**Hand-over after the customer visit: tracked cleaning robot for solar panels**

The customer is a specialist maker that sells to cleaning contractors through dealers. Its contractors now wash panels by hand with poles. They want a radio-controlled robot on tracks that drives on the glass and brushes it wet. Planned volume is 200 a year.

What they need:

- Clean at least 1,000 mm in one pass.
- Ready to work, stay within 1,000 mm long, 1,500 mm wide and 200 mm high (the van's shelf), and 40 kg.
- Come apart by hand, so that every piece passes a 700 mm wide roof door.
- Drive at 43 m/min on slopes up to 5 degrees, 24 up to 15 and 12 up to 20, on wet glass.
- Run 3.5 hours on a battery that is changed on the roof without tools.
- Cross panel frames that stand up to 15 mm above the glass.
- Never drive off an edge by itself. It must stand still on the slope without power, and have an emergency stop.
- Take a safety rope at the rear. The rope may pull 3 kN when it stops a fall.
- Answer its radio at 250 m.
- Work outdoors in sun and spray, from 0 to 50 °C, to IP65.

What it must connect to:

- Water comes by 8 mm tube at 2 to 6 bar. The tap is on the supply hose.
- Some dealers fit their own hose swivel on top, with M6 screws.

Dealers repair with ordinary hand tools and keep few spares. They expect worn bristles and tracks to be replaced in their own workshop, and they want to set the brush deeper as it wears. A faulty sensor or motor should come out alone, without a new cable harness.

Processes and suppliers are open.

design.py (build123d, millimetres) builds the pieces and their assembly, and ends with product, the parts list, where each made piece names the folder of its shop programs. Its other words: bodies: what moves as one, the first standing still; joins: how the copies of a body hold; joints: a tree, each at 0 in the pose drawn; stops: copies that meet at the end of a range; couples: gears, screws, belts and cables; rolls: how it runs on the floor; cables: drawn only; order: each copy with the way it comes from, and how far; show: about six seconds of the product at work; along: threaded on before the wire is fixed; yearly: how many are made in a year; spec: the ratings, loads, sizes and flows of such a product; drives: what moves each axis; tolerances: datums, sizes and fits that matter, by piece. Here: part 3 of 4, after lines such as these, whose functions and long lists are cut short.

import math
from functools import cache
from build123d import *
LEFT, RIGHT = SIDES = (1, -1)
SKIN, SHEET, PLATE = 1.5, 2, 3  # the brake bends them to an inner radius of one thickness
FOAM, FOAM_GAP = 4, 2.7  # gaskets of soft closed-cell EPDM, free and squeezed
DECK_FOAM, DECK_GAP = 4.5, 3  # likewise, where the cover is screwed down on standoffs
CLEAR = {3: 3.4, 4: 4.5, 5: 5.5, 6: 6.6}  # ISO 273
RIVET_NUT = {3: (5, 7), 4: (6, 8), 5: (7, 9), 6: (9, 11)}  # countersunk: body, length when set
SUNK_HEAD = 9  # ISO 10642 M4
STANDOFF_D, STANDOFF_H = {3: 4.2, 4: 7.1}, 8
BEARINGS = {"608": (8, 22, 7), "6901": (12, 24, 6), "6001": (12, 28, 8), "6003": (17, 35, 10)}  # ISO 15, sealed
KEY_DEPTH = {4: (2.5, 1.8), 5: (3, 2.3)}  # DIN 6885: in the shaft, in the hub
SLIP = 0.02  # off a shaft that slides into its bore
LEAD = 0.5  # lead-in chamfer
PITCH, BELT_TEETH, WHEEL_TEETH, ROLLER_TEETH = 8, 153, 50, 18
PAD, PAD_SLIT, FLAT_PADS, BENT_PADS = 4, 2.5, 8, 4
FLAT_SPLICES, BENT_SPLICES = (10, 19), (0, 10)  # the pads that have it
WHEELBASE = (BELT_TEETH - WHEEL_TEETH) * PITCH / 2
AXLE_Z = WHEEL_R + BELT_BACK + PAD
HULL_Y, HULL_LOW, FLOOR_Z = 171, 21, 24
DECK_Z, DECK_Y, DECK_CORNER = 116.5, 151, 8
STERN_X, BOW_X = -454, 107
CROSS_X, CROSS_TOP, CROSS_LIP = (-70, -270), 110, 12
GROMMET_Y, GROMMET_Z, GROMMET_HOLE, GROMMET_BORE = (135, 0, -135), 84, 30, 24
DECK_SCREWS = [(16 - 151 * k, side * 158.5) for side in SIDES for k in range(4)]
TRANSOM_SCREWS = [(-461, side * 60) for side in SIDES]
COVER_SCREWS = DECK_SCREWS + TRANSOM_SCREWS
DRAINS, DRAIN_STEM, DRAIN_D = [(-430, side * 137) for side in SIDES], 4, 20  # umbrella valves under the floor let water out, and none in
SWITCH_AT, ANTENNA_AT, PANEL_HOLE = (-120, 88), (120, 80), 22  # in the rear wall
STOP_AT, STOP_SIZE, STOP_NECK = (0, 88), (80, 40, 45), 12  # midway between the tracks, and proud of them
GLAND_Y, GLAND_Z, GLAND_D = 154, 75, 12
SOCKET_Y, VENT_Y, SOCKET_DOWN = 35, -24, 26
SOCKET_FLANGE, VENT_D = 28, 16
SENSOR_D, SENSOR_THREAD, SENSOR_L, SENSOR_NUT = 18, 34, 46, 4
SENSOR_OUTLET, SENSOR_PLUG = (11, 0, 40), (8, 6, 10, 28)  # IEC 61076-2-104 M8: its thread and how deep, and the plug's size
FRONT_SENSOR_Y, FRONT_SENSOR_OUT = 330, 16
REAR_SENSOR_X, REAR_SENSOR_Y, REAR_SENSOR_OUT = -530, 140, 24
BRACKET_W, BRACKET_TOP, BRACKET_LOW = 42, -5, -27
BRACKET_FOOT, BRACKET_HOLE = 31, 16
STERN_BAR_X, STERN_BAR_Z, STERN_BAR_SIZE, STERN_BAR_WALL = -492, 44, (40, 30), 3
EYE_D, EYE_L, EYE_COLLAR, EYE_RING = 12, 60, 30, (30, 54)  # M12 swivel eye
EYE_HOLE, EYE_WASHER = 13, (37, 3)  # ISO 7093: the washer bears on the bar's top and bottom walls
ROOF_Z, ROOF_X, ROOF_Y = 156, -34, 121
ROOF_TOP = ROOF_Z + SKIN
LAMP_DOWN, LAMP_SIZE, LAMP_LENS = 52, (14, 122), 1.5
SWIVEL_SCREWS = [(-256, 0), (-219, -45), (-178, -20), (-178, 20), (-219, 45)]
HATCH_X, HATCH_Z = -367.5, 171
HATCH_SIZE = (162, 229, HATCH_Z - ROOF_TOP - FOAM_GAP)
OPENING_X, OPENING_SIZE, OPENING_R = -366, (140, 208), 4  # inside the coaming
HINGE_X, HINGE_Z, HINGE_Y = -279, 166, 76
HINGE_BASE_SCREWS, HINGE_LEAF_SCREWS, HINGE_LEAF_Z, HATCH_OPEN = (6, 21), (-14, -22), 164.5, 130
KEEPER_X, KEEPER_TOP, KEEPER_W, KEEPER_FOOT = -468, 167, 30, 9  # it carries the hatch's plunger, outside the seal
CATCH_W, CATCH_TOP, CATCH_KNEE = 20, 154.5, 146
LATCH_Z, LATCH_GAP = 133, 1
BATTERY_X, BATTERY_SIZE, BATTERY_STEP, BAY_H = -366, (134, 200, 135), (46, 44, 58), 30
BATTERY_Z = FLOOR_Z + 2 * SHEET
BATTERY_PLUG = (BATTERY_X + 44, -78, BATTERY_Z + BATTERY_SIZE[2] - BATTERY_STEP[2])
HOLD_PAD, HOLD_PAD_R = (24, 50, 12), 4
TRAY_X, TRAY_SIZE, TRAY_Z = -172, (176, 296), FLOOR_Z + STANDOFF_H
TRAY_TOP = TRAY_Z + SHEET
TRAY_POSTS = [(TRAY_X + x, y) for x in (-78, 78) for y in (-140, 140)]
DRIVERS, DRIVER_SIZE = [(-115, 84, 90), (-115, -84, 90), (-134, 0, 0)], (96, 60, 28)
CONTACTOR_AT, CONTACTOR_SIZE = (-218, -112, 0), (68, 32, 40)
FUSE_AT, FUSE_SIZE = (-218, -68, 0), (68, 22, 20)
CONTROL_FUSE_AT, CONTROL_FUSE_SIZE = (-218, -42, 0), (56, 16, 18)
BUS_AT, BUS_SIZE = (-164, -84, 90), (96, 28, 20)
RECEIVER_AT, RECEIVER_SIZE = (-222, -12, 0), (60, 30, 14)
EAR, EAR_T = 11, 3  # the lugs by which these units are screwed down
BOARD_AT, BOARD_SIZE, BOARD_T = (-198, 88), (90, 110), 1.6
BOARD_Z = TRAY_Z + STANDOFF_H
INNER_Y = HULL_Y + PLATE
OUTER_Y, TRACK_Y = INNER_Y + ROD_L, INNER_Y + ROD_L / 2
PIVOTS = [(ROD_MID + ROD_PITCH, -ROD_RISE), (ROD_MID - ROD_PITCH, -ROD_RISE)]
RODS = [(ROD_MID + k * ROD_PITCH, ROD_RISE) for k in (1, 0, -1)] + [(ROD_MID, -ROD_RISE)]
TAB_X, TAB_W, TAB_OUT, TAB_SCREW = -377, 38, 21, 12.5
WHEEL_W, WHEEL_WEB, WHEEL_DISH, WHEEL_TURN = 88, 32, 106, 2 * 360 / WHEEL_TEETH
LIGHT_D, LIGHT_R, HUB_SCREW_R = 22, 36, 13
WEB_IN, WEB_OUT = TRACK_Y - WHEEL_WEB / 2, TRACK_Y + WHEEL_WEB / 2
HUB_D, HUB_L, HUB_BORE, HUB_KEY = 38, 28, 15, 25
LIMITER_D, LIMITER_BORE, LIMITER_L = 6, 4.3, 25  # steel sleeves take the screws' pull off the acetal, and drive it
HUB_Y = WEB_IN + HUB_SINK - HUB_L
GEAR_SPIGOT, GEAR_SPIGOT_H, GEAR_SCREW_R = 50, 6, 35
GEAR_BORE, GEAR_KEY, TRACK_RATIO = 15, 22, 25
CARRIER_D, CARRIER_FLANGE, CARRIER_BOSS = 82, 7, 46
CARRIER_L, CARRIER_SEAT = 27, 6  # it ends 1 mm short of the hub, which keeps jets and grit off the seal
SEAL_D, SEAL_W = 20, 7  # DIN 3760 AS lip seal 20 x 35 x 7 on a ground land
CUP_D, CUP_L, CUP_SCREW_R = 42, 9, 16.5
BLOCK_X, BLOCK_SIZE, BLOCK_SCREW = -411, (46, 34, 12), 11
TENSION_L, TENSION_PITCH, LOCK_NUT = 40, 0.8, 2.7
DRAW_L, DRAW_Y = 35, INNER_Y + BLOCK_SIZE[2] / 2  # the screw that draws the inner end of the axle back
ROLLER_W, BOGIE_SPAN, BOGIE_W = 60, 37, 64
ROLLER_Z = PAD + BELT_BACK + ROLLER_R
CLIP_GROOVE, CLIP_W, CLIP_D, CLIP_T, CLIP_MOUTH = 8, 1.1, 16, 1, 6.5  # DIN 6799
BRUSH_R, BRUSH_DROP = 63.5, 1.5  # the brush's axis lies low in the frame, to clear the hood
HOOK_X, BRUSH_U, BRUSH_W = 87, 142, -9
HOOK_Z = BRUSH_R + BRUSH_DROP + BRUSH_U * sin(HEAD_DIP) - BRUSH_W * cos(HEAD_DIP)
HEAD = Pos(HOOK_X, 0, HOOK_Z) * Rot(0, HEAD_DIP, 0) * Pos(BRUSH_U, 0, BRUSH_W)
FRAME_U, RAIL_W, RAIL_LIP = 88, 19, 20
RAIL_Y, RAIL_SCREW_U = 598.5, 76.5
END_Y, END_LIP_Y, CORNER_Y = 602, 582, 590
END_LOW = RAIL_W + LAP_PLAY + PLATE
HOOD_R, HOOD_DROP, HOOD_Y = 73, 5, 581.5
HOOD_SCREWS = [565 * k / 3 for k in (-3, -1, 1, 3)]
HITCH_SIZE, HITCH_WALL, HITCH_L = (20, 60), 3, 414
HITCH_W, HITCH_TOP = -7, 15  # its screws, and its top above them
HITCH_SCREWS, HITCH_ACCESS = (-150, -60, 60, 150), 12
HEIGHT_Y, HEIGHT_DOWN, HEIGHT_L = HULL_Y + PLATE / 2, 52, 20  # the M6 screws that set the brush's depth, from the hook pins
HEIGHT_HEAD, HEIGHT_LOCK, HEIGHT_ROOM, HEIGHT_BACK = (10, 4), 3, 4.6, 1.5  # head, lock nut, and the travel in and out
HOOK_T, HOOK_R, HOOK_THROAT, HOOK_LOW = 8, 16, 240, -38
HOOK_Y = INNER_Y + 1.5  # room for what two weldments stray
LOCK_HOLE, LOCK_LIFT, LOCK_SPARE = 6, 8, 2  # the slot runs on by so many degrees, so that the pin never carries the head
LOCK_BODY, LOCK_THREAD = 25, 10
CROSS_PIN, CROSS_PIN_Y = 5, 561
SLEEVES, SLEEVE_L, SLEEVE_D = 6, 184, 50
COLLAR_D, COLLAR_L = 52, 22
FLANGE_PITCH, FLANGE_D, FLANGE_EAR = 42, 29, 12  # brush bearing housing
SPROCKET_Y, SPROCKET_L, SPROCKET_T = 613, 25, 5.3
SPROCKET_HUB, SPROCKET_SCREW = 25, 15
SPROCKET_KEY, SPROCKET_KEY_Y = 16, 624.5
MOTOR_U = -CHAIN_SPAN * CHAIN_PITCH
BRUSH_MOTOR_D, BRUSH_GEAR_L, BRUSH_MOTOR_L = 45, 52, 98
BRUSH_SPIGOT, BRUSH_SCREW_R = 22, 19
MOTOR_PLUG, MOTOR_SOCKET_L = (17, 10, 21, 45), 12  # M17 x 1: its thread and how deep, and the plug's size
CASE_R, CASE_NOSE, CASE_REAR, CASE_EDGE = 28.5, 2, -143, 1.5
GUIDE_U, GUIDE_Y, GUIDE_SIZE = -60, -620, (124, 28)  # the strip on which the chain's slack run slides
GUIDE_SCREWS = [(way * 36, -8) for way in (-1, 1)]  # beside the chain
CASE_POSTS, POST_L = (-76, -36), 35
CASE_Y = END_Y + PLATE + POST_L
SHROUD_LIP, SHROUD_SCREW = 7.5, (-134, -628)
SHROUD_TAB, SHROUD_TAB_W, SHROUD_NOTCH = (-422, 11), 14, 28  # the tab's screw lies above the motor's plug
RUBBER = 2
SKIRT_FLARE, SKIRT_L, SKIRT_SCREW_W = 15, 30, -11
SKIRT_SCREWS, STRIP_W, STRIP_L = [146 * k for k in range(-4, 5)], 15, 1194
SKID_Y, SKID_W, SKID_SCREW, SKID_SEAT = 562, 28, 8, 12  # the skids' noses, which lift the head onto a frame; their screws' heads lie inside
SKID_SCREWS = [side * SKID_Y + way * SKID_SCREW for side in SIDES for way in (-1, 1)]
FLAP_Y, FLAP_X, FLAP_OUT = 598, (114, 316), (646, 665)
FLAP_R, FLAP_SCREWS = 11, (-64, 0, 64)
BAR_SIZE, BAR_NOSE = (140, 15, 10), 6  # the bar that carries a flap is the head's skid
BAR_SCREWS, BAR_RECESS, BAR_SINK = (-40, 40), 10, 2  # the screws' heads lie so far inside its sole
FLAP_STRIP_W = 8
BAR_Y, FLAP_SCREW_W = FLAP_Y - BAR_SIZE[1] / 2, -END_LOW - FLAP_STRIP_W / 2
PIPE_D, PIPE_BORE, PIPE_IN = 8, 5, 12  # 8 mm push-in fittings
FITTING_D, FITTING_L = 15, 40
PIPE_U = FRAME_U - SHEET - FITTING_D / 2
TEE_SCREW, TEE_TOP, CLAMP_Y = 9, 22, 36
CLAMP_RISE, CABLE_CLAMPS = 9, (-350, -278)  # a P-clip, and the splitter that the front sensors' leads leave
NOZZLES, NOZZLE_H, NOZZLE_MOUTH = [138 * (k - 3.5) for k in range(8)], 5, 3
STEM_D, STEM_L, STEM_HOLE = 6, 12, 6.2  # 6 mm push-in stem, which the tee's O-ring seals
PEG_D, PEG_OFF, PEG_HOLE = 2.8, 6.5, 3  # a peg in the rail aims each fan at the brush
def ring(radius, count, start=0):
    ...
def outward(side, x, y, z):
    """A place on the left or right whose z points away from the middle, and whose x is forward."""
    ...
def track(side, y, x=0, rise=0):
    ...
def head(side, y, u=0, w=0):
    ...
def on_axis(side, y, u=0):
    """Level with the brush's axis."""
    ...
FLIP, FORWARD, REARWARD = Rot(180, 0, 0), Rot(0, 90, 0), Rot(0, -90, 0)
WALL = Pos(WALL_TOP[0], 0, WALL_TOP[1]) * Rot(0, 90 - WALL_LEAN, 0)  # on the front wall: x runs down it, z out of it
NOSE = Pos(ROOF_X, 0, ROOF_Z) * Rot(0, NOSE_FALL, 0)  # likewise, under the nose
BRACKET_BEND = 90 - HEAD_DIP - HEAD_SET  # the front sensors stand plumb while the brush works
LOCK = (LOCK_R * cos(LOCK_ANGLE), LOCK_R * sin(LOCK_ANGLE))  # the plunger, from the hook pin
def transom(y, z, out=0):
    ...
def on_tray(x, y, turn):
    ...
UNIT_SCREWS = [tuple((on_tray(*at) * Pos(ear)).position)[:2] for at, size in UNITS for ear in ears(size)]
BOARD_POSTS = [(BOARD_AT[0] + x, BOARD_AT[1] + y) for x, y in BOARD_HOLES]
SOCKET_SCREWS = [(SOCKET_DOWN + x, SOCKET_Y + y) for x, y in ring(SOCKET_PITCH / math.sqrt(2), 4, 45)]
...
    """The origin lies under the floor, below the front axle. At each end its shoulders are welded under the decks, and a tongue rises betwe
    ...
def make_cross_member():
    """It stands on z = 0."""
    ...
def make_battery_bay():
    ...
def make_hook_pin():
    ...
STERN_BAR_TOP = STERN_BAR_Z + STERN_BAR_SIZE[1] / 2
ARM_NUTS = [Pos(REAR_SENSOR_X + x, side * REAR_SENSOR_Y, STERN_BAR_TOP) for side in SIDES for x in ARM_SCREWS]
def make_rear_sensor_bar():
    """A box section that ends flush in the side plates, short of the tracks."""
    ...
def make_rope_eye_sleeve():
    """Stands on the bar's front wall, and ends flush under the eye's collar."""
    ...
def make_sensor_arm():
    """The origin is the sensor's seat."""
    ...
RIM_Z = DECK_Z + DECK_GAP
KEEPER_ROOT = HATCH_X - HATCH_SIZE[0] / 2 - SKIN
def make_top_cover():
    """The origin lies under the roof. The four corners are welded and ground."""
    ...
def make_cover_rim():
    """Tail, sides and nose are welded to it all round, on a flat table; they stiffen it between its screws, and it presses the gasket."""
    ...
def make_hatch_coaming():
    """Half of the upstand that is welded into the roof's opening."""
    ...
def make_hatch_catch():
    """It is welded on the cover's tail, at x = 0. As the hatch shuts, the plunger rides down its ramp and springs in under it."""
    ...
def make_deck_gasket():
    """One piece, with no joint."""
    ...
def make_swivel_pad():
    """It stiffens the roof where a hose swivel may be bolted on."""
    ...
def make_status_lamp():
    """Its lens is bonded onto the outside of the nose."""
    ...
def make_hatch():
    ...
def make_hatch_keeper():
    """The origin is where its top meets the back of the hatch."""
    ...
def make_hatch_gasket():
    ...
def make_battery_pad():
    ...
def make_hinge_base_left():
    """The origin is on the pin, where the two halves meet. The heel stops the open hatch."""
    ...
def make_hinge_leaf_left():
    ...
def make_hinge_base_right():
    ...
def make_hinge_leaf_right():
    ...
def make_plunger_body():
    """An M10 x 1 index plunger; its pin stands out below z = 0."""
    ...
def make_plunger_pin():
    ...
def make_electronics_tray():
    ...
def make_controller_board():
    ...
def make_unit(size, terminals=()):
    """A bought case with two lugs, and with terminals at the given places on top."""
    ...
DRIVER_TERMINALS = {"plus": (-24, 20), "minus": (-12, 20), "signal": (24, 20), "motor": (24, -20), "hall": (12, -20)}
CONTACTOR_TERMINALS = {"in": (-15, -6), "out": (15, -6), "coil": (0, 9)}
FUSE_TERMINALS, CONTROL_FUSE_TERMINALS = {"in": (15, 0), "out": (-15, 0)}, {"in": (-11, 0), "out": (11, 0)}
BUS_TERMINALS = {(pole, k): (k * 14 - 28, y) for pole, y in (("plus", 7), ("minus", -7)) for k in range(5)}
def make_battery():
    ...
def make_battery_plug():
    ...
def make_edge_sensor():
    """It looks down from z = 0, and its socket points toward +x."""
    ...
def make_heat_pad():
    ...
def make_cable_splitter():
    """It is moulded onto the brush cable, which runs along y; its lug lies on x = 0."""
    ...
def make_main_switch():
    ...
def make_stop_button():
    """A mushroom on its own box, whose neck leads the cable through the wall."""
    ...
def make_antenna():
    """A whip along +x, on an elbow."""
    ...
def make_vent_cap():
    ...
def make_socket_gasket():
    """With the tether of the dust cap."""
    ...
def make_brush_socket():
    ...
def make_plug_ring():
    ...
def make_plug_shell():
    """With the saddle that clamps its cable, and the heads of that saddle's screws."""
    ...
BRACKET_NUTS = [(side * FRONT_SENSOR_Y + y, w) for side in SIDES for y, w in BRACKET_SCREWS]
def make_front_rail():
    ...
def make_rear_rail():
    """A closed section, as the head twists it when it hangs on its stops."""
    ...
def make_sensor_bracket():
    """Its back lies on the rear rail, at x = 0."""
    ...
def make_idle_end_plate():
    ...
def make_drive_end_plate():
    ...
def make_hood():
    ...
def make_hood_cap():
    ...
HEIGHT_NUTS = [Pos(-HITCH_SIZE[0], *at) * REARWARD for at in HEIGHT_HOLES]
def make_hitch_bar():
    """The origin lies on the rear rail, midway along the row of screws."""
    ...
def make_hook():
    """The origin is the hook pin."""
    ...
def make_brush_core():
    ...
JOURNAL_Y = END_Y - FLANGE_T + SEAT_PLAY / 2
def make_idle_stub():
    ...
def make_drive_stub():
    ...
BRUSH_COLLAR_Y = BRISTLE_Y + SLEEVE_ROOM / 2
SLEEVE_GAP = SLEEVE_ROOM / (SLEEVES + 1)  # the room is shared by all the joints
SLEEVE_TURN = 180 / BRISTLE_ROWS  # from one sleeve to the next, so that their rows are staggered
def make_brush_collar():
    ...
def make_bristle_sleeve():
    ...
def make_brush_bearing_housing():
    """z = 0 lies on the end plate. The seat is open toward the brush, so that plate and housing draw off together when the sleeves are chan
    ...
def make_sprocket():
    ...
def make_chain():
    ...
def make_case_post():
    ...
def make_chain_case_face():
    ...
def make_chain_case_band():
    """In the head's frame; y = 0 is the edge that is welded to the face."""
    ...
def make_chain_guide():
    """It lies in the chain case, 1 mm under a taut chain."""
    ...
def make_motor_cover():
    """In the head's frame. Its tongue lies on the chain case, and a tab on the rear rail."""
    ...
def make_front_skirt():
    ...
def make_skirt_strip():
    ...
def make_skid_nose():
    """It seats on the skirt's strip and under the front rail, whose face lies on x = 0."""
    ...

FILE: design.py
BAR_TAPPED = [(u, BAR_SIZE[2] - FLAP_STRIP_W / 2) for u in FLAP_SCREWS]
BAR_CONE = BAR_SINK - (BAR_RECESS - SUNK_HEAD) / 2


@cache
def make_flap_bar():
    """Its sole lies on z = 0, and it carries the flap on its -y side."""
    length, wide, high = BAR_SIZE
    with BuildPart() as bar:
        with BuildSketch(Plane.XZ) as side:
            Polygon(*box(-length / 2, 0, length / 2, high), align=None)
            fillet(side.vertices().group_by(Axis.Y)[0], BAR_NOSE)
        extrude(amount=wide / 2, both=True)
        holes(Plane.XY, [(u, 0) for u in BAR_SCREWS], BAR_RECESS, BAR_CONE)
        drill(sunk_hole(CLEAR[4], BAR_RECESS, high), *[Pos(u, 0, BAR_CONE) * FLIP for u in BAR_SCREWS])
        holes(Plane.XZ, BAR_TAPPED, 4, wide)  # M4
    return bar.part


@cache
def make_flap_strip():
    with BuildPart() as strip:
        with BuildSketch():
            SlotCenterToCenter(FLAP_SCREWS[-1] - FLAP_SCREWS[0], FLAP_STRIP_W)
        extrude(amount=SHEET)
        holes(Plane.XY, [(x, 0) for x in FLAP_SCREWS], CLEAR[4], SHEET)
    return strip.part


@cache
def make_flap_right():
    """It hangs in the plane y = 0 and lies bent outward on the floor."""
    seen = lambda u, w: tuple((HEAD * Pos(u, 0, w)).position)[::2]
    (rear, front), knee, top = FLAP_X, FLAP_R + RUBBER, -END_LOW
    near, far = (out - FLAP_Y - knee for out in FLAP_OUT)
    with BuildPart() as flap:
        hung = leaf(Plane.XZ, RUBBER, [(rear, knee), (front - 2, knee), seen(FRAME_U - 1, top), seen(-FRAME_U - 18, top)])
        flange(hung, (rear, knee), (front - 2, knee), RUBBER, 90, [(0, 0), (near, 0), (far, front - rear + 2), (0, front - rear - 2)], FLAP_R)
        holes(hung, [seen(u, FLAP_SCREW_W) for u in FLAP_SCREWS], CLEAR[4], RUBBER)
    return flap.part


@cache
def make_flap_left():
    return mirrored(make_flap_right())


def fitting():
    """The run of a push-in fitting, along y."""
    with BuildSketch(Plane.XZ) as section:
        Circle(FITTING_D / 2)
    extrude(section.sketch, amount=FITTING_L / 2, both=True)


def waterway():
    holes(Plane.XZ, [(0, 0)], PIPE_BORE, FITTING_L)
    for side in SIDES:
        holes(Plane.XZ.offset(side * FITTING_L / 2), [(0, 0)], PIPE_D, PIPE_IN)


@cache
def make_inlet_tee():
    with BuildPart() as tee:
        fitting()
        block(-FITTING_D / 2, -TEE_SCREW - 4, 0, FITTING_D / 2, TEE_SCREW + 4, TEE_SCREW + 4)
        barrel(FITTING_D - 5, 0, TEE_TOP)
        waterway()
        barrel(PIPE_BORE, 0, TEE_TOP, mode=Mode.SUBTRACT)
        barrel(PIPE_D, TEE_TOP - PIPE_IN, TEE_TOP, mode=Mode.SUBTRACT)
        barrel(PIPE_D + 1, TEE_TOP - 4, TEE_TOP, mode=Mode.SUBTRACT)
        holes(Plane.YZ, [(side * TEE_SCREW, TEE_SCREW) for side in SIDES], 3.2, FITTING_D)
    return tee.part


@cache
def make_inlet_collet():
    with BuildPart() as collet:
        spin([(PIPE_D, -4), (PIPE_D + 1, -4), (PIPE_D + 1, 0), (FITTING_D, 0), (FITTING_D, 2), (FITTING_D - 2, 3), (PIPE_D, 3)])
    return collet.part


@cache
def make_nozzle_tee():
    with BuildPart() as tee:
        fitting()
        barrel(10, SHEET - RAIL_W, 0)
        waterway()
        barrel(STEM_D, SHEET - RAIL_W, STEM_L + 1 - RAIL_W, mode=Mode.SUBTRACT)
        barrel(4, SHEET - RAIL_W, 0, mode=Mode.SUBTRACT)
    return tee.part


@cache
def make_nozzle():
    """Its jet strikes the floor of a notch, and fans out toward -x, into the bristles."""
    with BuildPart() as nozzle:
        block(-PEG_OFF - 2, -4.5, 0, 4.5, 4.5, 1.5, 2)
        spin([(0, -STEM_L), (STEM_D - 1, -STEM_L), (STEM_D, 0.5 - STEM_L), (STEM_D, 0), (7, 0), (7, NOZZLE_H), (0, NOZZLE_H)])
        with BuildSketch():
            with Locations((-PEG_OFF, 0)):
                Circle(PEG_D / 2)
        extrude(amount=-SHEET)
        spin([(0, -STEM_L), (3, -STEM_L), (3, 0), (1, 1), (1, NOZZLE_MOUTH), (0, NOZZLE_MOUTH)], Mode.SUBTRACT)
        block(-4, -4, NOZZLE_MOUTH - 0.8, 1, 4, NOZZLE_MOUTH + 0.8, mode=Mode.SUBTRACT)
    return nozzle.part


@cache
def make_pipe_plug():
    with BuildPart() as plug:
        spin(stepped(-PIPE_IN, (PIPE_D, 0), (10, 8)))
    return plug.part


@cache
def make_pipe_clamp():
    """A P-clip: its foot lies on x = 0, and the pipe runs along y."""
    with BuildPart() as clamp:
        with BuildSketch(Plane.XZ):
            Polygon(*box(0, -3, 1.5, CLAMP_RISE + 4), align=None)
            Polygon(*box(0, -3, FITTING_D / 2, 3), align=None)
            with Locations((FITTING_D / 2, 0)):
                Circle(PIPE_D / 2 + 1.2)
                Circle(PIPE_D / 2, mode=Mode.SUBTRACT)
        extrude(amount=4, both=True)
        holes(Plane.YZ, [(0, CLAMP_RISE)], CLEAR[3], 1.5)
    return clamp.part


# Where the copies stand. Lists run left before right, and front before rear


def meshing(side, x):
    """A roller, turned so that its grooves meet the belt's teeth."""
    tooth = -WHEEL_TEETH * PITCH / 4 - x
    return track(side, TRACK_Y, x, ROLLER_Z - AXLE_Z) * Rot(0, 0, 180 / ROLLER_TEETH - side * (tooth % PITCH) / PITCH * 360 / ROLLER_TEETH)


def driven(side, y):
    return track(side, y) * Rot(0, 0, WHEEL_TURN)


def both_ends(place, half):
    """Two places on an axis, half to each side, that face away from each other."""
    return [place * Pos(0, 0, half), place * FLIP * Pos(0, 0, half)]


def key_at(place, d, width):
    return place * Pos(d / 2 - KEY_DEPTH[width][0], 0)


def set_screw_at(place, d, z):
    return place * Pos(-d / 2 - 6, 0, z) * REARWARD


def on_rail(way, y, w):
    """On the outside of the front (1) or rear (-1) rail's web."""
    return HEAD * Pos(way * FRAME_U, y, w) * Rot(0, 90 * way, 0)


def pipe(y):
    return HEAD * Pos(PIPE_U, y, 0)


def inside(place, t):
    """The other side of a sheet of thickness t."""
    return place * Pos(0, 0, -t) * FLIP


ROLLER_AT = [meshing(side, x) for side in SIDES for x in ROLLERS]
ROLLER_BEARING_AT = [at for roller in ROLLER_AT for at in both_ends(roller, ROLLER_W / 2 - BEARINGS["608"][2])]
PIVOT_AT = [track(side, TRACK_Y, *at) for side in SIDES for at in PIVOTS]
ROD_AT = [track(side, TRACK_Y, *at) for side in SIDES for at in RODS]
IDLER_AT = [track(side, TRACK_Y, -WHEELBASE) * Rot(0, 0, 180 / WHEEL_TEETH) for side in SIDES]
IDLER_BEARING_AT = [at for idler in IDLER_AT for at in both_ends(idler, WHEEL_WEB / 2 - BEARINGS["6001"][2])]
TENSION_X, TENSION_Y = -WHEELBASE + (BEARINGS["6001"][0] - SLIP) / 2 + TENSION_L, OUTER_Y + PLATE + TAB_SCREW
TAB_FACE, BLOCK_FACE = TAB_X - PLATE, BLOCK_X - BLOCK_SIZE[0] / 2
FLAT_PAD_AT = [track(side, TRACK_Y, -WHEELBASE / 2) * Rot(0, 0, turn) * Pos(AXLE_Z - PAD, WHEELBASE * ((k + 0.5) / FLAT_PADS - 0.5))
               for side in SIDES for turn in (90, -90) for k in range(FLAT_PADS)]
BENT_PAD_AT = [track(side, TRACK_Y, x) * Rot(0, 0, turn + 180 * (k + 0.5) / BENT_PADS) for side in SIDES for x, turn in ((0, -90), (-WHEELBASE, 90)) for k in range(BENT_PADS)]
CROSS_AT = [Pos(x, 0, FLOOR_Z + SHEET) * Rot(0, 0, 180) for x in CROSS_X]
SOCKET_AT = WALL * Pos(SOCKET_DOWN, SOCKET_Y)
LATCH_AT = Pos(STERN_X - LATCH_GAP + 0.2 - LOCK_LIFT, 0, LATCH_Z) * REARWARD
HEIGHT_AT = [HEAD * Pos(-FRAME_U, 0, HITCH_W) * at for at in HEIGHT_NUTS]
BRACKET_AT = [HEAD * Pos(-FRAME_U, side * FRONT_SENSOR_Y) * Rot(0, 0, 180) for side in SIDES]
ARM_AT = [Pos(REAR_SENSOR_X, side * REAR_SENSOR_Y, STERN_BAR_TOP) for side in SIDES]
# Under each sensor's seat, with x toward the robot's middle; with the seat's thickness, and how far the sensor stands out of it
SENSOR_SEATS = [*[(at * Pos(2 * SHEET, 0, BRACKET_LOW) * Rot(0, 90 - BRACKET_BEND, 0) * Pos(BRACKET_HOLE, 0, -2 * SHEET) * Rot(0, 0, 90 * side), SHEET, FRONT_SENSOR_OUT)
                  for at, side in zip(BRACKET_AT, SIDES)],
                *[(at * Rot(0, 0, -90 * side), PLATE, REAR_SENSOR_OUT) for at, side in zip(ARM_AT, SIDES)]]
SENSOR_AT = [seat * Pos(0, 0, -out) for seat, _, out in SENSOR_SEATS]
SENSOR_PLUG_AT = [at * Pos(SENSOR_OUTLET) * FORWARD for at in SENSOR_AT]
EYE_AT = Pos(STERN_BAR_X - STERN_BAR_SIZE[0] / 2, 0, STERN_BAR_Z) * REARWARD
GLAND_AT = [transom(side * GLAND_Y, GLAND_Z) for side in SIDES]
LOCK_AT = [head(side, HOOK_Y, LOCK[0] - BRUSH_U, LOCK[1] - BRUSH_W) for side in SIDES]

CORNER_AT = [HEAD * Pos(way * RAIL_SCREW_U, side * CORNER_Y) for way in (1, -1) for side in SIDES]
HOOD_SCREW_AT = [HEAD * Pos(way * RAIL_SCREW_U, y, RAIL_W) for way in (1, -1) for y in HOOD_SCREWS]
BAR_AT = [HEAD * Rot(0, 0, 90 + 90 * side) * Pos(0, -BAR_Y, -END_LOW - BAR_SIZE[2]) for side in SIDES]
SPROCKET_AT = [on_axis(RIGHT, SPROCKET_Y, u) for u in (0, MOTOR_U)]
BRUSH_MOTOR_AT = on_axis(RIGHT, END_Y, MOTOR_U)
MOTOR_PLUG_AT = inside(BRUSH_MOTOR_AT, BRUSH_GEAR_L + BRUSH_MOTOR_L + MOTOR_SOCKET_L - MOTOR_PLUG[1])
GUIDE_AT = HEAD * Pos(GUIDE_U, GUIDE_Y, SKIN - CASE_R)
CLAMP_SCREW_AT = [on_rail(1, side * CLAMP_Y, CLAMP_RISE) for side in SIDES] + [on_rail(-1, y, CLAMP_RISE) * Pos(0, 0, 1.5) for y in CABLE_CLAMPS]
PIPE_GAP = FITTING_L / 2 - PIPE_IN
SHORT_PIPE, LONG_PIPE = NOZZLES[4] - 2 * PIPE_GAP, NOZZLES[1] - NOZZLES[0] - 2 * PIPE_GAP

if __name__ == "__main__":
    assembly = Compound(children=[
        Pos(0, 0, FLOOR_Z) * make_tub(),  # Tub-1
        track(LEFT, HULL_Y) * make_side_plate_left(),  # Side plate left-1
        track(RIGHT, HULL_Y) * make_side_plate_right(),  # Side plate right-1
        *[at * make_cross_member() for at in CROSS_AT],  # Cross member
        Pos(BATTERY_X, 0, FLOOR_Z + SHEET) * make_battery_bay(),  # Battery bay-1
        make_rear_sensor_bar(),  # Rear sensor bar-1
        *[Pos(*at, FLOOR_Z) * make_drain_valve() for at in DRAINS],  # Drain valve
        *[at * Pos(0, y, GROMMET_Z - FLOOR_Z - SHEET) * FORWARD * make_grommet(GROMMET_HOLE, GROMMET_BORE, SHEET) for at, ys in zip(CROSS_AT, (GROMMET_Y[1:2], GROMMET_Y[::2])) for y in ys],  # Grommet
        *[Pos(*at, DECK_Z - PLATE) * make_tube(STANDOFF_D[4], 4, PLATE + DECK_GAP) for at in DECK_SCREWS],  # Deck standoff
        *[Pos(*at, DECK_Z - SHEET) * make_tube(STANDOFF_D[4], 4, SHEET + DECK_GAP) for at in TRANSOM_SCREWS],  # Transom standoff
        *[outward(side, HOOK_X, INNER_Y, HOOK_Z) * make_hook_pin() for side in SIDES],  # Hook pin
        *[outward(side, HOOK_X, HULL_Y, HOOK_Z) * FLIP * make_button_screw(5, 12) for side in SIDES],  # Hook pin screw, thread lock

        *[track(side, HULL_Y) * make_track_gear_case() for side in SIDES],  # Track gear case
        *[driven(side, HULL_Y) * make_track_gear_output() for side in SIDES],  # Track gear output
        *[track(side, HULL_Y) * make_track_motor_stator() for side in SIDES],  # Track motor stator
        *[track(side, HULL_Y) * make_track_motor_rotor() for side in SIDES],  # Track motor rotor
        *[track(side, HULL_Y) * make_track_brake() for side in SIDES],  # Track brake
        *[track(side, INNER_Y) * make_inner_bearing_housing() for side in SIDES],  # Inner bearing housing
        *[track(side, INNER_Y + CARRIER_FLANGE, *at) * make_cap_screw(5, 20) for side in SIDES for at in ring(GEAR_SCREW_R, 4, 45)],  # Gear screw, thread lock
        *[track(side, BEARING_Y) * make_bearing_ring("6003", True) for side in SIDES],  # Inner bearing outer ring
        *[track(side, BEARING_Y) * make_bearing_ring("6003", False) for side in SIDES],  # Inner bearing inner ring
        *[track(side, INNER_Y + CARRIER_L - SEAL_W - LEAD) * make_shaft_seal() for side in SIDES],  # Shaft seal
        *[driven(side, 0) * make_drive_shaft() for side in SIDES],  # Drive shaft
        *[key_at(driven(side, GEAR_KEY_Y), GEAR_BORE, 5) * make_key(5, GEAR_KEY) for side in SIDES],  # Gear key
        *[key_at(driven(side, HUB_KEY_Y), HUB_BORE, 5) * make_key(5, HUB_KEY) for side in SIDES],  # Hub key
        *[driven(side, HUB_Y) * make_wheel_hub() for side in SIDES],  # Wheel hub
        *[set_screw_at(driven(side, HUB_Y), HUB_BORE - SLIP, HUB_SET_SCREW) * make_set_screw(4, 6) for side in SIDES],  # Hub set screw, thread lock
        *[driven(side, TRACK_Y) * make_drive_wheel() for side in SIDES],  # Drive wheel
        *[driven(side, WEB_OUT - LIMITER_L) * Pos(at) * make_tube(LIMITER_D, LIMITER_BORE, LIMITER_L) for side in SIDES for at in ring(HUB_SCREW_R, 6, 30)],  # Wheel sleeve
        *[driven(side, WEB_OUT) * Pos(at) * make_button_screw(4, 35) for side in SIDES for at in ring(HUB_SCREW_R, 6, 30)],  # Wheel screw, thread lock
        *[track(side, CUP_Y) * make_outer_bearing_housing() for side in SIDES],  # Outer bearing housing
        *[track(side, CUP_Y) * make_bearing_ring("6901", True) for side in SIDES],  # Outer bearing outer ring
        *[track(side, CUP_Y) * make_bearing_ring("6901", False) for side in SIDES],  # Outer bearing inner ring
        *[track(side, OUTER_Y + PLATE, *at) * make_button_screw(4, 10) for side in SIDES for at in ring(CUP_SCREW_R, 4, 45)],  # Outer housing screw, thread lock
        track(LEFT, OUTER_Y) * make_outer_plate_left(),  # Outer plate left-1
        track(RIGHT, OUTER_Y) * make_outer_plate_right(),  # Outer plate right-1
        *[at * make_spacer_rod() for at in ROD_AT],  # Spacer rod
        *[at * make_pivot_rod() for at in PIVOT_AT],  # Pivot rod
        *[track(side, HULL_Y, *at) * FLIP * make_nut(5, 8, 4.7, 1.5) for side in SIDES for at in RODS + PIVOTS],  # Inner rod nut
        *[track(side, OUTER_Y + PLATE, *at) * make_nut(5, 8, 4.7, 1.5) for side in SIDES for at in RODS + PIVOTS],  # Outer rod nut

        *[at * make_idler_wheel() for at in IDLER_AT],  # Idler wheel
        *[at * make_bearing_ring("6001", True) for at in IDLER_BEARING_AT],  # Idler bearing outer ring
        *[at * make_bearing_ring("6001", False) for at in IDLER_BEARING_AT],  # Idler bearing inner ring
        *[track(side, 0, -WHEELBASE) * make_idler_axle() for side in SIDES],  # Idler axle
        *[track(side, WEB_OUT, -WHEELBASE) * make_idler_sleeve() for side in SIDES],  # Idler sleeve
        *[track(side, WEB_IN + BEARINGS["6001"][2], -WHEELBASE) * make_idler_spacer() for side in SIDES],  # Idler spacer
        *[track(side, INNER_Y, BLOCK_X) * make_tension_block() for side in SIDES],  # Tension block
        *[track(side, HULL_Y, BLOCK_X, way * BLOCK_SCREW) * FLIP * make_button_screw(5, 12) for side in SIDES for way in (-1, 1)],  # Block screw, thread lock
        *[Pos(TAB_FACE - PLATE, side * TENSION_Y, AXLE_Z) * REARWARD * make_clinch_nut(5) for side in SIDES],  # Tab nut
        *[Pos(TENSION_X, side * TENSION_Y, AXLE_Z) * FORWARD * make_hex_screw(5, 8, 3.5, TENSION_L) for side in SIDES],  # Tension screw
        *[Pos(TAB_FACE, side * TENSION_Y, AXLE_Z) * FORWARD * make_nut(5, 8, LOCK_NUT) for side in SIDES],  # Tension lock nut
        *[Pos(BLOCK_FACE, side * DRAW_Y, AXLE_Z) * REARWARD * make_cap_screw(5, DRAW_L) for side in SIDES],  # Draw screw, nylon patch

        *[at * make_bogie_bush() for at in PIVOT_AT],  # Bogie bush
        *[outward(RIGHT, x, RIGHT * (side * TRACK_Y + way * (BOGIE_W + PLATE) / 2), AXLE_Z + rise) * make_bogie_plate() for side in SIDES for x, rise in PIVOTS for way in (side, -side)],  # Bogie plate
        *[at * make_e_clip() for pivot in PIVOT_AT for at in both_ends(pivot, CLIP_Z + 0.05)],  # Bogie clip
        *[at * make_roller() for at in ROLLER_AT],  # Roller
        *[at * make_roller_axle() for at in ROLLER_AT],  # Roller axle
        *[at * make_bearing_ring("608", True) for at in ROLLER_BEARING_AT],  # Roller bearing outer ring
        *[at * make_bearing_ring("608", False) for at in ROLLER_BEARING_AT],  # Roller bearing inner ring
        *[at * make_roller_spacer() for roller in ROLLER_AT for at in both_ends(roller, ROLLER_W / 2)],  # Roller spacer
        *[at * make_button_screw(4, 10) for roller in ROLLER_AT for at in both_ends(roller, BOGIE_W / 2 + PLATE)],  # Roller screw, thread lock

        *[track(side, TRACK_Y) * make_track_belt() for side in SIDES],  # Track belt
        *[at * make_flat_pad() for k, at in enumerate(FLAT_PAD_AT) if k not in FLAT_SPLICES],  # Flat tread pad
        *[FLAT_PAD_AT[k] * make_spliced_flat_pad() for k in FLAT_SPLICES],  # Spliced flat pad
        *[at * make_bent_pad() for k, at in enumerate(BENT_PAD_AT) if k not in BENT_SPLICES],  # Bent tread pad
        *[BENT_PAD_AT[k] * make_spliced_bent_pad() for k in BENT_SPLICES],  # Spliced bent pad

        *[Pos(*at, FLOOR_Z) * make_tube(STANDOFF_D[4], 4, STANDOFF_H) for at in TRAY_POSTS],  # Tray standoff
        Pos(0, 0, TRAY_Z) * make_electronics_tray(),  # Electronics tray-1
        *[Pos(*at, TRAY_TOP) * make_button_screw(4, 8) for at in TRAY_POSTS],  # Tray screw, thread lock
        *[Pos(*at, TRAY_Z) * FLIP * make_clinch_nut(4) for at in UNIT_SCREWS],  # Tray nut
        *[on_tray(*at) * make_unit(DRIVER_SIZE, (*DRIVER_TERMINALS.values(),)) for at in DRIVERS],  # Motor driver
        *[on_tray(*at) * Pos(0, 0, -SHEET) * make_heat_pad() for at in DRIVERS],  # Heat pad
        on_tray(*CONTACTOR_AT) * make_unit(CONTACTOR_SIZE, (*CONTACTOR_TERMINALS.values(),)),  # Contactor-1
        on_tray(*FUSE_AT) * make_unit(FUSE_SIZE, (*FUSE_TERMINALS.values(),)),  # Fuse holder-1
        on_tray(*CONTROL_FUSE_AT) * make_unit(CONTROL_FUSE_SIZE, (*CONTROL_FUSE_TERMINALS.values(),)),  # Control fuse holder-1
        on_tray(*BUS_AT) * make_unit(BUS_SIZE, (*BUS_TERMINALS.values(),)),  # Terminal block-1
        on_tray(*RECEIVER_AT) * make_unit(RECEIVER_SIZE),  # Radio receiver-1
        *[Pos(*at, TRAY_TOP + EAR_T) * make_button_screw(4, 8) for at in UNIT_SCREWS],  # Unit screw
        *[Pos(*at, TRAY_Z) * make_tube(STANDOFF_D[3], 3, STANDOFF_H) for at in BOARD_POSTS],  # Board standoff
        Pos(*BOARD_AT, BOARD_Z) * make_controller_board(),  # Controller board-1
        *[Pos(*at, BOARD_Z + BOARD_T) * make_button_screw(3, 8) for at in BOARD_POSTS],  # Board screw
        Pos(BATTERY_X, 0, BATTERY_Z) * make_battery(),  # Battery-1
        Pos(BATTERY_PLUG) * make_battery_plug(),  # Battery plug-1
        EYE_AT * make_rope_eye(),  # Rope eye-1
        inside(EYE_AT, 0) * make_rope_eye_sleeve(),  # Rope eye sleeve-1
        inside(EYE_AT, STERN_BAR_SIZE[0]) * make_tube(EYE_WASHER[0], EYE_HOLE, EYE_WASHER[1]),  # Rope eye washer-1
        inside(EYE_AT, STERN_BAR_SIZE[0] + EYE_WASHER[1]) * make_nut(EYE_D, 18, 10.8, 3.6),  # Rope eye nut-1
        *[at * make_sensor_arm() for at in ARM_AT],  # Sensor arm
        *[at * make_rivet_nut(4, STERN_BAR_WALL) for at in ARM_NUTS],  # Arm nut
        *[at * Pos(0, 0, PLATE) * make_button_screw(4, 12) for at in ARM_NUTS],  # Arm screw, thread lock
        *[at * make_edge_sensor() for at in SENSOR_AT],  # Edge sensor
        *[at * make_lead_plug(*SENSOR_PLUG) for at in SENSOR_PLUG_AT],  # Sensor plug
        *[seat * Pos(0, 0, z) * make_nut(SENSOR_D, 24, SENSOR_NUT) for seat, t, _ in SENSOR_SEATS for z in (t, -SENSOR_NUT)],  # Sensor nut
        *[at * make_cable_gland() for at in GLAND_AT],  # Cable gland
        *[inside(at, SHEET) * make_nut(GLAND_D, 18, 6) for at in GLAND_AT],  # Gland nut
        transom(*SWITCH_AT) * make_main_switch(),  # Main switch-1
        inside(transom(*SWITCH_AT), SHEET) * make_nut(PANEL_HOLE, 27, 5),  # Panel nut-1
        transom(*STOP_AT) * Rot(0, 0, 90) * make_stop_button(),  # Emergency stop button-1
        *[inside(transom(*at), SHEET) * make_clinch_nut(4) for at in STOP_SCREWS],  # Stop button nut
        *[transom(*at, EAR_T) * make_button_screw(4, 8) for at in STOP_SCREWS],  # Stop button screw, thread lock
        transom(*ANTENNA_AT) * make_antenna(),  # Antenna-1
        inside(transom(*ANTENNA_AT), SHEET) * make_nut(10, 16, 5),  # Antenna nut-1
        WALL * Pos(SOCKET_DOWN, VENT_Y) * make_vent_cap(),  # Vent cap-1
        inside(WALL * Pos(SOCKET_DOWN, VENT_Y), SHEET) * make_nut(VENT_D, 20, 5),  # Vent nut-1
        SOCKET_AT * make_socket_gasket(),  # Socket gasket-1
        SOCKET_AT * make_brush_socket(),  # Brush socket-1
        *[inside(WALL * Pos(at), SHEET) * make_clinch_nut(3) for at in SOCKET_SCREWS],  # Socket nut
        *[WALL * Pos(*at, 4) * make_button_screw(3, 8) for at in SOCKET_SCREWS],  # Socket screw, thread lock
        SOCKET_AT * make_plug_ring(),  # Plug ring-1
        SOCKET_AT * make_plug_shell(),  # Plug shell-1

        Pos(0, 0, DECK_Z) * make_deck_gasket(),  # Deck gasket-1
        Pos(0, 0, ROOF_Z) * make_top_cover(),  # Top cover-1
        Pos(0, 0, RIM_Z) * make_cover_rim(),  # Cover rim-1
        *[Pos(*at, RIM_Z + SHEET) * make_cap_screw(4, 8) for at in COVER_SCREWS],  # Cover screw, thread lock
        NOSE * Pos(LAMP_DOWN, 0) * make_status_lamp(),  # Status lamp-1
        Pos(0, 0, ROOF_Z - PLATE) * make_swivel_pad(),  # Swivel pad-1
        *[Pos(*at, ROOF_Z - PLATE) * FLIP * make_clinch_nut(6) for at in SWIVEL_SCREWS],  # Swivel nut
        *[Pos(*at, ROOF_TOP) * make_cap_screw(6, 10) for at in SWIVEL_SCREWS],  # Swivel screw, thread lock
        *[Pos(OPENING_X, 0, ROOF_Z) * Rot(0, 0, turn) * make_hatch_coaming() for turn in (0, 180)],  # Hatch coaming
        Pos(STERN_X, 0, CATCH_KNEE) * make_hatch_catch(),  # Hatch catch-1
        Pos(HATCH_X, 0, HATCH_Z - FOAM) * make_hatch_gasket(),  # Hatch gasket-1
        Pos(HATCH_X, 0, HATCH_Z) * make_hatch(),  # Hatch-1
        Pos(KEEPER_ROOT, 0, KEEPER_TOP) * make_hatch_keeper(),  # Hatch keeper-1
        Pos(BATTERY_X, 0, HATCH_Z - HOLD_PAD[2]) * make_battery_pad(),  # Battery pad-1
        Pos(HINGE_X, HINGE_Y, HINGE_Z) * make_hinge_base_left(),  # Hinge base left-1
        Pos(HINGE_X, HINGE_Y, HINGE_Z) * make_hinge_leaf_left(),  # Hinge leaf left-1
        Pos(HINGE_X, -HINGE_Y, HINGE_Z) * make_hinge_base_right(),  # Hinge base right-1
        Pos(HINGE_X, -HINGE_Y, HINGE_Z) * make_hinge_leaf_right(),  # Hinge leaf right-1
        *[Pos(HINGE_X, side * (HINGE_Y + y), ROOF_Z) * FLIP * make_button_screw(3, 8) for side in SIDES for y in HINGE_BASE_SCREWS],  # Hinge base screw, thread lock
        *[Pos(HATCH_X + HATCH_SIZE[0] / 2, side * (HINGE_Y + y), HINGE_LEAF_Z) * REARWARD * make_button_screw(3, 8) for side in SIDES for y in HINGE_LEAF_SCREWS],  # Hinge leaf screw, thread lock
        *[at * make_plunger_body() for at in (*LOCK_AT, LATCH_AT)],  # Plunger body
        *[at * make_plunger_pin() for at in (*LOCK_AT, LATCH_AT)],  # Plunger pin
        *[at * Pos(0, 0, HOOK_T) * make_nut(LOCK_THREAD, 16, 5) for at in LOCK_AT],  # Plunger nut
        *[Pos(x, 0, LATCH_Z) * REARWARD * Rot(0, 0, 30) * make_nut(LOCK_THREAD, 16, 5) for x in (KEEPER_X - PLATE, KEEPER_X + 5)],  # Plunger nut

        HEAD * Pos(FRAME_U, 0) * Rot(0, 0, 180) * make_front_rail(),  # Front rail-1
        HEAD * Pos(-FRAME_U, 0) * make_rear_rail(),  # Rear rail-1
        head(LEFT, END_Y) * make_idle_end_plate(),  # Idle end plate-1
        head(RIGHT, END_Y) * make_drive_end_plate(),  # Drive end plate-1
        *[at * turn * Pos(0, 0, RAIL_W) * make_rivet_nut(5) for at in CORNER_AT for turn in (Pos(), FLIP)],  # Corner nut
        *[at * seat * make_button_screw(5, 12) for seat in (Pos(0, 0, RAIL_W + PLATE), FLIP * Pos(0, 0, END_LOW)) for at in CORNER_AT],  # Corner screw, thread lock
        HEAD * Pos(-FRAME_U, 0, HITCH_W) * make_hitch_bar(),  # Hitch bar-1
        *[head(RIGHT, RIGHT * side * (HOOK_Y + HOOK_T / 2), -BRUSH_U, -BRUSH_W) * make_hook() for side in SIDES],  # Hook
        *[on_rail(-1, y, HITCH_W) * make_rivet_nut(6) for y in HITCH_SCREWS],  # Hitch nut
        *[on_rail(-1, y, HITCH_W) * Pos(0, 0, HITCH_WALL) * make_cap_screw(6, 16) for y in HITCH_SCREWS],  # Hitch screw, thread lock
        *[at * make_rivet_nut(6, HITCH_WALL) for at in HEIGHT_AT],  # Height rivet nut
        *[at * Pos(0, 0, HEIGHT_LOCK + HEIGHT_ROOM) * make_hex_screw(6, *HEIGHT_HEAD, HEIGHT_L) for at in HEIGHT_AT],  # Height screw
        *[at * make_nut(6, HEIGHT_HEAD[0], HEIGHT_LOCK) for at in HEIGHT_AT],  # Height lock nut
        *[at * make_sensor_bracket() for at in BRACKET_AT],  # Sensor bracket
        *[on_rail(-1, *at) * make_rivet_nut(4) for at in BRACKET_NUTS],  # Bracket nut
        *[on_rail(-1, *at) * Pos(0, 0, SHEET) * make_button_screw(4, 10) for at in BRACKET_NUTS],  # Bracket screw, thread lock
        HEAD * make_hood(),  # Hood-1
        *[head(RIGHT, RIGHT * side * (HOOD_Y - SKIN / 2)) * make_hood_cap() for side in SIDES],  # Hood cap
        *[at * make_rivet_nut(5) for at in HOOD_SCREW_AT],  # Hood nut
        *[at * Pos(0, 0, SKIN) * make_button_screw(5, 12) for at in HOOD_SCREW_AT],  # Hood screw, thread lock

        on_axis(RIGHT, 0) * make_brush_core(),  # Brush core-1
        *[on_axis(RIGHT, k * (SLEEVE_L + SLEEVE_GAP) + SLEEVE_GAP - BRUSH_COLLAR_Y) * Rot(0, 0, (k + 1 - SLEEVES) * SLEEVE_TURN) * make_bristle_sleeve() for k in range(SLEEVES)],  # Bristle sleeve
        on_axis(LEFT, 0) * make_idle_stub(),  # Idle stub-1
        on_axis(RIGHT, 0) * make_drive_stub(),  # Drive stub-1
        *[on_axis(side, BRUSH_COLLAR_Y) * make_brush_collar() for side in SIDES],  # Brush collar
        HEAD * Pos(0, -CROSS_PIN_Y, -BRUSH_DROP - 25) * make_tube(CROSS_PIN, 3.4, 50),  # Cross pin-1
        HEAD * Pos(0, CROSS_PIN_Y, COLLAR_D / 2 - BRUSH_DROP) * make_cap_screw(4, 60),  # Collar screw-1
        HEAD * Pos(0, CROSS_PIN_Y, -COLLAR_D / 2 - BRUSH_DROP) * FLIP * make_nut(4, 7, 3.2, 1.8),  # Collar nut-1
        *[on_axis(side, END_Y) * FLIP * make_brush_bearing_housing() for side in SIDES],  # Brush bearing housing
        *[on_axis(side, JOURNAL_Y) * make_bearing_ring("6901", True) for side in SIDES],  # Brush bearing outer ring
        *[on_axis(side, JOURNAL_Y) * make_bearing_ring("6901", False) for side in SIDES],  # Brush bearing inner ring
        *[on_axis(side, END_Y + PLATE, way * FLANGE_PITCH / 2) * make_button_screw(5, 12) for side in SIDES for way in (1, -1)],  # Brush housing screw, thread lock
        BRUSH_MOTOR_AT * make_brush_gear_case(),  # Brush gear case-1
        BRUSH_MOTOR_AT * make_brush_gear_output(),  # Brush gear output-1
        BRUSH_MOTOR_AT * make_brush_motor_stator(),  # Brush motor stator-1
        BRUSH_MOTOR_AT * make_brush_motor_rotor(),  # Brush motor rotor-1
        MOTOR_PLUG_AT * make_lead_plug(*MOTOR_PLUG),  # Brush motor plug-1
        *[BRUSH_MOTOR_AT * Pos(*at, PLATE) * make_hex_screw(4, 7, 2.8, 10) for at in ring(BRUSH_SCREW_R, 4, 45)],  # Brush motor screw, thread lock
        *[at * make_sprocket() for at in SPROCKET_AT],  # Sprocket
        *[key_at(at * Pos(0, 0, SPROCKET_KEY_Y - SPROCKET_Y), 12, 4) * make_key(4, SPROCKET_KEY) for at in SPROCKET_AT],  # Sprocket key
        *[set_screw_at(at, 12, SPROCKET_SCREW) * make_set_screw(4, 6) for at in SPROCKET_AT],  # Sprocket set screw, thread lock
        on_axis(RIGHT, SPROCKET_Y + SPROCKET_T / 2) * make_chain(),  # Chain-1

        *[head(RIGHT, END_Y + PLATE, u) * make_case_post() for u in CASE_POSTS],  # Case post
        *[head(RIGHT, END_Y, u) * FLIP * make_button_screw(4, 10) for u in CASE_POSTS],  # Post screw, thread lock
        head(RIGHT, CASE_Y) * make_chain_case_face(),  # Chain case face-1
        HEAD * Pos(0, -CASE_Y) * make_chain_case_band(),  # Chain case band-1
        GUIDE_AT * make_chain_guide(),  # Chain guide-1
        *[inside(GUIDE_AT * Pos(at), SKIN) * make_button_screw(3, 8) for at in GUIDE_SCREWS],  # Guide screw
        *[GUIDE_AT * Pos(*at, SHEET) * make_nut(3, 5.5, 2.4, 1.6) for at in GUIDE_SCREWS],  # Guide nut
        *[head(RIGHT, CASE_Y + SHEET, u) * make_button_screw(4, 10) for u in CASE_POSTS],  # Case screw, thread lock
        HEAD * make_motor_cover(),  # Motor cover-1
        inside(HEAD * Pos(*SHROUD_SCREW, CASE_R), SKIN) * make_clinch_nut(4),  # Motor cover nut-1
        on_rail(-1, *SHROUD_TAB) * make_rivet_nut(4),  # Motor cover rivet nut-1
        HEAD * Pos(*SHROUD_SCREW, CASE_R + SKIN) * make_button_screw(4, 10),  # Motor cover screw, thread lock-1
        on_rail(-1, *SHROUD_TAB) * Pos(0, 0, SKIN) * make_button_screw(4, 10),  # Motor cover screw, thread lock-2

        HEAD * Pos(FRAME_U, 0) * make_front_skirt(),  # Front skirt-1
        HEAD * Pos(FRAME_U + RUBBER, 0, SKIRT_SCREW_W) * make_skirt_strip(),  # Skirt strip-1
        *[inside(on_rail(1, y, SKIRT_SCREW_W), SHEET) * make_clinch_nut(4) for y in SKIRT_SCREWS],  # Skirt nut
        *[on_rail(1, y, SKIRT_SCREW_W) * Pos(0, 0, RUBBER + SHEET) * make_button_screw(4, 8) for y in SKIRT_SCREWS],  # Skirt screw, thread lock
        *[HEAD * Pos(FRAME_U, side * SKID_Y) * make_skid_nose() for side in SIDES],  # Skid nose
        *[inside(on_rail(1, y, SKIRT_SCREW_W), SHEET) * make_clinch_nut(4) for y in SKID_SCREWS],  # Skid nut
        *[on_rail(1, y, SKIRT_SCREW_W) * Pos(0, 0, SKID_SEAT) * make_cap_screw(4, 16) for y in SKID_SCREWS],  # Skid screw, thread lock
        *[at * make_flap_bar() for at in BAR_AT],  # Flap bar
        *[at * Pos(u, 0, BAR_SIZE[2] + PLATE) * make_clinch_nut(4) for at in BAR_AT for u in BAR_SCREWS],  # Bar nut
        *[at * Pos(u, 0, BAR_SINK) * FLIP * make_sunk_screw(16) for at in BAR_AT for u in BAR_SCREWS],  # Bar screw, thread lock
        Pos(0, FLAP_Y) * make_flap_left(),  # Flap left-1
        Pos(0, -FLAP_Y) * make_flap_right(),  # Flap right-1
        *[head(side, FLAP_Y + RUBBER, 0, FLAP_SCREW_W) * make_flap_strip() for side in SIDES],  # Flap strip
        *[head(side, FLAP_Y + RUBBER + SHEET, u, FLAP_SCREW_W) * make_button_screw(4, 16) for side in SIDES for u in FLAP_SCREWS],  # Flap screw, thread lock

        pipe(0) * make_inlet_tee(),  # Inlet tee-1
        pipe(0) * Pos(0, 0, TEE_TOP) * make_inlet_collet(),  # Inlet collet-1
        *[pipe(y) * make_nozzle_tee() for y in NOZZLES],  # Nozzle tee
        *[pipe(y) * Pos(0, 0, -RAIL_W) * FLIP * make_nozzle() for y in NOZZLES],  # Nozzle
        *[head(side, PIPE_GAP, PIPE_U) * make_tube(PIPE_D, PIPE_BORE, SHORT_PIPE) for side in SIDES],  # Short water pipe
        *[head(side, y + PIPE_GAP, PIPE_U) * make_tube(PIPE_D, PIPE_BORE, LONG_PIPE) for side in SIDES for y in NOZZLES[4:-1]],  # Long water pipe
        *[head(side, NOZZLES[-1] + FITTING_L / 2, PIPE_U) * make_pipe_plug() for side in SIDES],  # Pipe plug
        *[on_rail(1, side * TEE_SCREW, TEE_SCREW) * make_button_screw(3, 20) for side in SIDES],  # Tee screw, thread lock
        *[inside(on_rail(1, side * TEE_SCREW, TEE_SCREW), SHEET + FITTING_D) * make_nut(3, 5.5, 2.4) for side in SIDES],  # Tee nut
        *[HEAD * Pos(FRAME_U - SHEET, side * CLAMP_Y) * Rot(0, 0, 180) * make_pipe_clamp() for side in SIDES],  # P-clip
        HEAD * Pos(-FRAME_U, CABLE_CLAMPS[0]) * Rot(0, 0, 180) * make_pipe_clamp(),  # P-clip-3
        HEAD * Pos(-FRAME_U, CABLE_CLAMPS[1]) * Rot(0, 0, 180) * make_cable_splitter(),  # Cable splitter-1
        *[at * make_button_screw(3, 8) for at in CLAMP_SCREW_AT],  # Clip screw, thread lock
        *[inside(at, SHEET + 1.5) * make_nut(3, 5.5, 2.4) for at in CLAMP_SCREW_AT[:2]],  # Clip nut
        *[on_rail(-1, y, CLAMP_RISE) * make_rivet_nut(3) for y in CABLE_CLAMPS],  # Clip rivet nut
    ])


# Pieces


def made(material, finish, *names):
    return {name: {"folder": name.lower().replace(" ", "_"), "material": material, "finish": finish} for name in names}


def stainless(size, *names):
    return {name: {"bought": size, "material": "stainless steel 304", "finish": "stainless steel"} for name in names}


def bought(name, material, finish, grams, *threads, **more):
    return {"bought": name, "material": material, "finish": finish, "grams": grams, **({"threads": list(threads)} if threads else {}), **more}


def thread(d, start, end, male=False, pitch=None):
    return {"male": male, "d": d, "pitch": pitch or {3: 0.5, 4: 0.7, 5: 0.8, 6: 1}[d], "from": list(start), "to": list(end)}


def barrel_thread(d, pitch, z0, z1, male=True):
    return thread(d, (0, 0, z0), (0, 0, z1), male, pitch)


def rivet_nut(d, *names, wall=SHEET):
    return {name: {**row, "set": True, "threads": [barrel_thread(d, None, -wall, -RIVET_NUT[d][1], False)]} for name, row in stainless(f"countersunk rivet nut M{d}", *names).items()}


def bearing(size, *names):
    return {f"{name} bearing {part} ring": {"bought": f"BEARING {size}", "material": "stainless steel 420", "finish": "stainless steel"} for name in names for part in ("outer", "inner")}


FORMED, CUT, STEEL, ACETAL = "aluminium 5052-H32", "aluminium 6061-T6", "stainless steel 303", "acetal (POM)"
BRIGHT, WHITE, GREY, ORANGE, YELLOW, BLACK = "aluminium", "#f4f5f2 paint", "#44494b paint", "#f7a800 paint", "#f2b705 plastic", "black plastic"
TRACK_DRIVE = "brushless planetary gearbox motor 24 V 200 W 3000 rpm, 25:1, 80 mm, with Hall encoder and 1 N m spring brake"
BRUSH_DRIVE = "brushless motor 24 V 150 W 3600 rpm with Hall encoder and planetary reducer 12:1, 45 mm, M17 socket, IP65"
BELT = "track belt HTD 1224-8M, 8 mm pitch, 90 wide, steel cord, with guide rib and slit herringbone facing"
PLUNGER = "spring index plunger M10x1 with 5 mm pin, 8 mm lift, rest position and pull ring"
PLUG = "circular plug 20 mm, 3 poles of 20 A and 9 for signals, IP67"
TEE = "push-in tee for 8 mm tube"

pieces = {
    **made(FORMED, BRIGHT, "Tub", "Side plate left", "Side plate right", "Cross member", "Battery bay", "Outer plate left", "Outer plate right", "Bogie plate",
           "Electronics tray", "Swivel pad", "Front rail", "Idle end plate", "Drive end plate", "Sensor arm", "Sensor bracket"),
    **made(FORMED, WHITE, "Top cover", "Cover rim", "Hatch coaming", "Hatch catch", "Hatch", "Hatch keeper"),  # against the sun's heat
    **made(FORMED, GREY, "Hood", "Hood cap"),
    **made(FORMED, ORANGE, "Chain case face", "Chain case band", "Motor cover"),
    **made(FORMED, "black paint", "Flap strip"),
    **made("aluminium 6063-T6", "black paint", "Skirt strip"),
    **made("aluminium 6063-T6", BRIGHT, "Rear rail", "Hitch bar", "Brush core", "Rear sensor bar"),
    **made(CUT, BRIGHT, "Inner bearing housing", "Outer bearing housing", "Wheel hub", "Idler sleeve", "Idler spacer", "Tension block", "Roller spacer", "Brush bearing housing", "Hook",
           "Rope eye sleeve"),
    **made(STEEL, "stainless steel", "Hook pin", "Drive shaft", "Spacer rod", "Pivot rod", "Idler axle", "Roller axle", "Idle stub", "Drive stub"),
    **made(ACETAL, YELLOW, "Drive wheel", "Idler wheel", "Roller"),
    **made(ACETAL, BLACK, "Bogie bush", "Brush collar", "Flap bar", "Skid nose", "Chain guide"),
    **made("rubber EPDM", "black rubber", "Front skirt", "Flap left", "Flap right"),
    **made("foam", "black foam", "Deck gasket", "Hatch gasket", "Battery pad"),
    **made("FR4", "green plastic", "Controller board"),

    **stainless("ISO7380 M3x8", "Board screw", "Socket screw, thread lock", "Hinge base screw, thread lock", "Hinge leaf screw, thread lock", "Clip screw, thread lock", "Guide screw"),
    **stainless("ISO7380 M3x20", "Tee screw, thread lock"),
    **stainless("ISO7380 M4x8", "Tray screw, thread lock", "Unit screw", "Skirt screw, thread lock", "Stop button screw, thread lock"),
    **stainless("ISO7380 M4x10", "Outer housing screw, thread lock", "Roller screw, thread lock", "Post screw, thread lock", "Case screw, thread lock",
                "Motor cover screw, thread lock", "Bracket screw, thread lock"),
    **stainless("ISO7380 M4x12", "Arm screw, thread lock"),
    **stainless("ISO7380 M4x16", "Flap screw, thread lock"),
    **stainless("ISO7380 M4x35", "Wheel screw, thread lock"),
    **stainless("ISO7380 M5x12", "Block screw, thread lock", "Brush housing screw, thread lock", "Corner screw, thread lock", "Hood screw, thread lock", "Hook pin screw, thread lock"),
    **stainless("ISO10642 M4x16", "Bar screw, thread lock"),
    **stainless("ISO4762 M4x8", "Cover screw, thread lock"),
    **stainless("ISO4762 M4x16", "Skid screw, thread lock"),
    **stainless("ISO4762 M4x60", "Collar screw"),
    **stainless("ISO4762 M5x20", "Gear screw, thread lock"),
    **stainless(f"ISO4762 M5x{DRAW_L}", "Draw screw, nylon patch"),
    **stainless("ISO4762 M6x10", "Swivel screw, thread lock"),
    **stainless("ISO4762 M6x16", "Hitch screw, thread lock"),
    **stainless("ISO4017 M4x10", "Brush motor screw, thread lock"),
    **stainless(f"ISO4017 M5x{TENSION_L}", "Tension screw"),
    **stainless(f"ISO4017 M6x{HEIGHT_L}", "Height screw"),
    **stainless("ISO4026 M4x6", "Hub set screw, thread lock", "Sprocket set screw, thread lock"),
    **stainless("ISO4032 M3", "Tee nut", "Clip nut"),
    **stainless("ISO10511 M3", "Guide nut"),
    **stainless("ISO10511 M4", "Collar nut"),
    **stainless("ISO10511 M5", "Inner rod nut", "Outer rod nut"),
    **stainless(f"ISO10511 M{EYE_D}", "Rope eye nut"),
    **stainless(f"large washer ISO 7093 M{EYE_D}", "Rope eye washer"),
    **stainless("ISO4035 M5", "Tension lock nut"),
    **stainless("ISO4035 M6", "Height lock nut"),
    **stainless("ISO4035 M10x1", "Plunger nut", "Antenna nut"),
    **stainless("ISO4035 M12x1.5", "Gland nut"),
    **stainless("CLINCH M3", "Socket nut"),
    **stainless("CLINCH M4", "Tray nut", "Motor cover nut", "Skirt nut", "Skid nut", "Bar nut", "Stop button nut"),
    **stainless("CLINCH M5", "Tab nut"),
    **stainless("CLINCH M6", "Swivel nut"),
    **rivet_nut(3, "Clip rivet nut"), **rivet_nut(4, "Motor cover rivet nut", "Bracket nut"), **rivet_nut(5, "Corner nut", "Hood nut"),
    **rivet_nut(6, "Hitch nut"), **rivet_nut(6, "Height rivet nut", wall=HITCH_WALL), **rivet_nut(4, "Arm nut", wall=STERN_BAR_WALL),
    **stainless("STANDOFF M3x8", "Board standoff"),
    **stainless(f"STANDOFF M4x{PLATE + DECK_GAP}", "Deck standoff"),
    **stainless(f"STANDOFF M4x{SHEET + DECK_GAP}", "Transom standoff"),
    **stainless("STANDOFF M4x8", "Tray standoff"),
    **stainless(f"DIN6799 {CLIP_GROOVE}", "Bogie clip"),
    **stainless(f"parallel key DIN 6885 A 5x5x{GEAR_KEY}", "Gear key"),
    **stainless(f"parallel key DIN 6885 A 5x5x{HUB_KEY}", "Hub key"),
    **stainless(f"parallel key DIN 6885 A 4x4x{SPROCKET_KEY}", "Sprocket key"),
    **stainless("spring pin ISO 8752 5x50", "Cross pin"),
    **stainless(f"compression limiter {LIMITER_D} x {LIMITER_BORE} x {LIMITER_L}", "Wheel sleeve"),
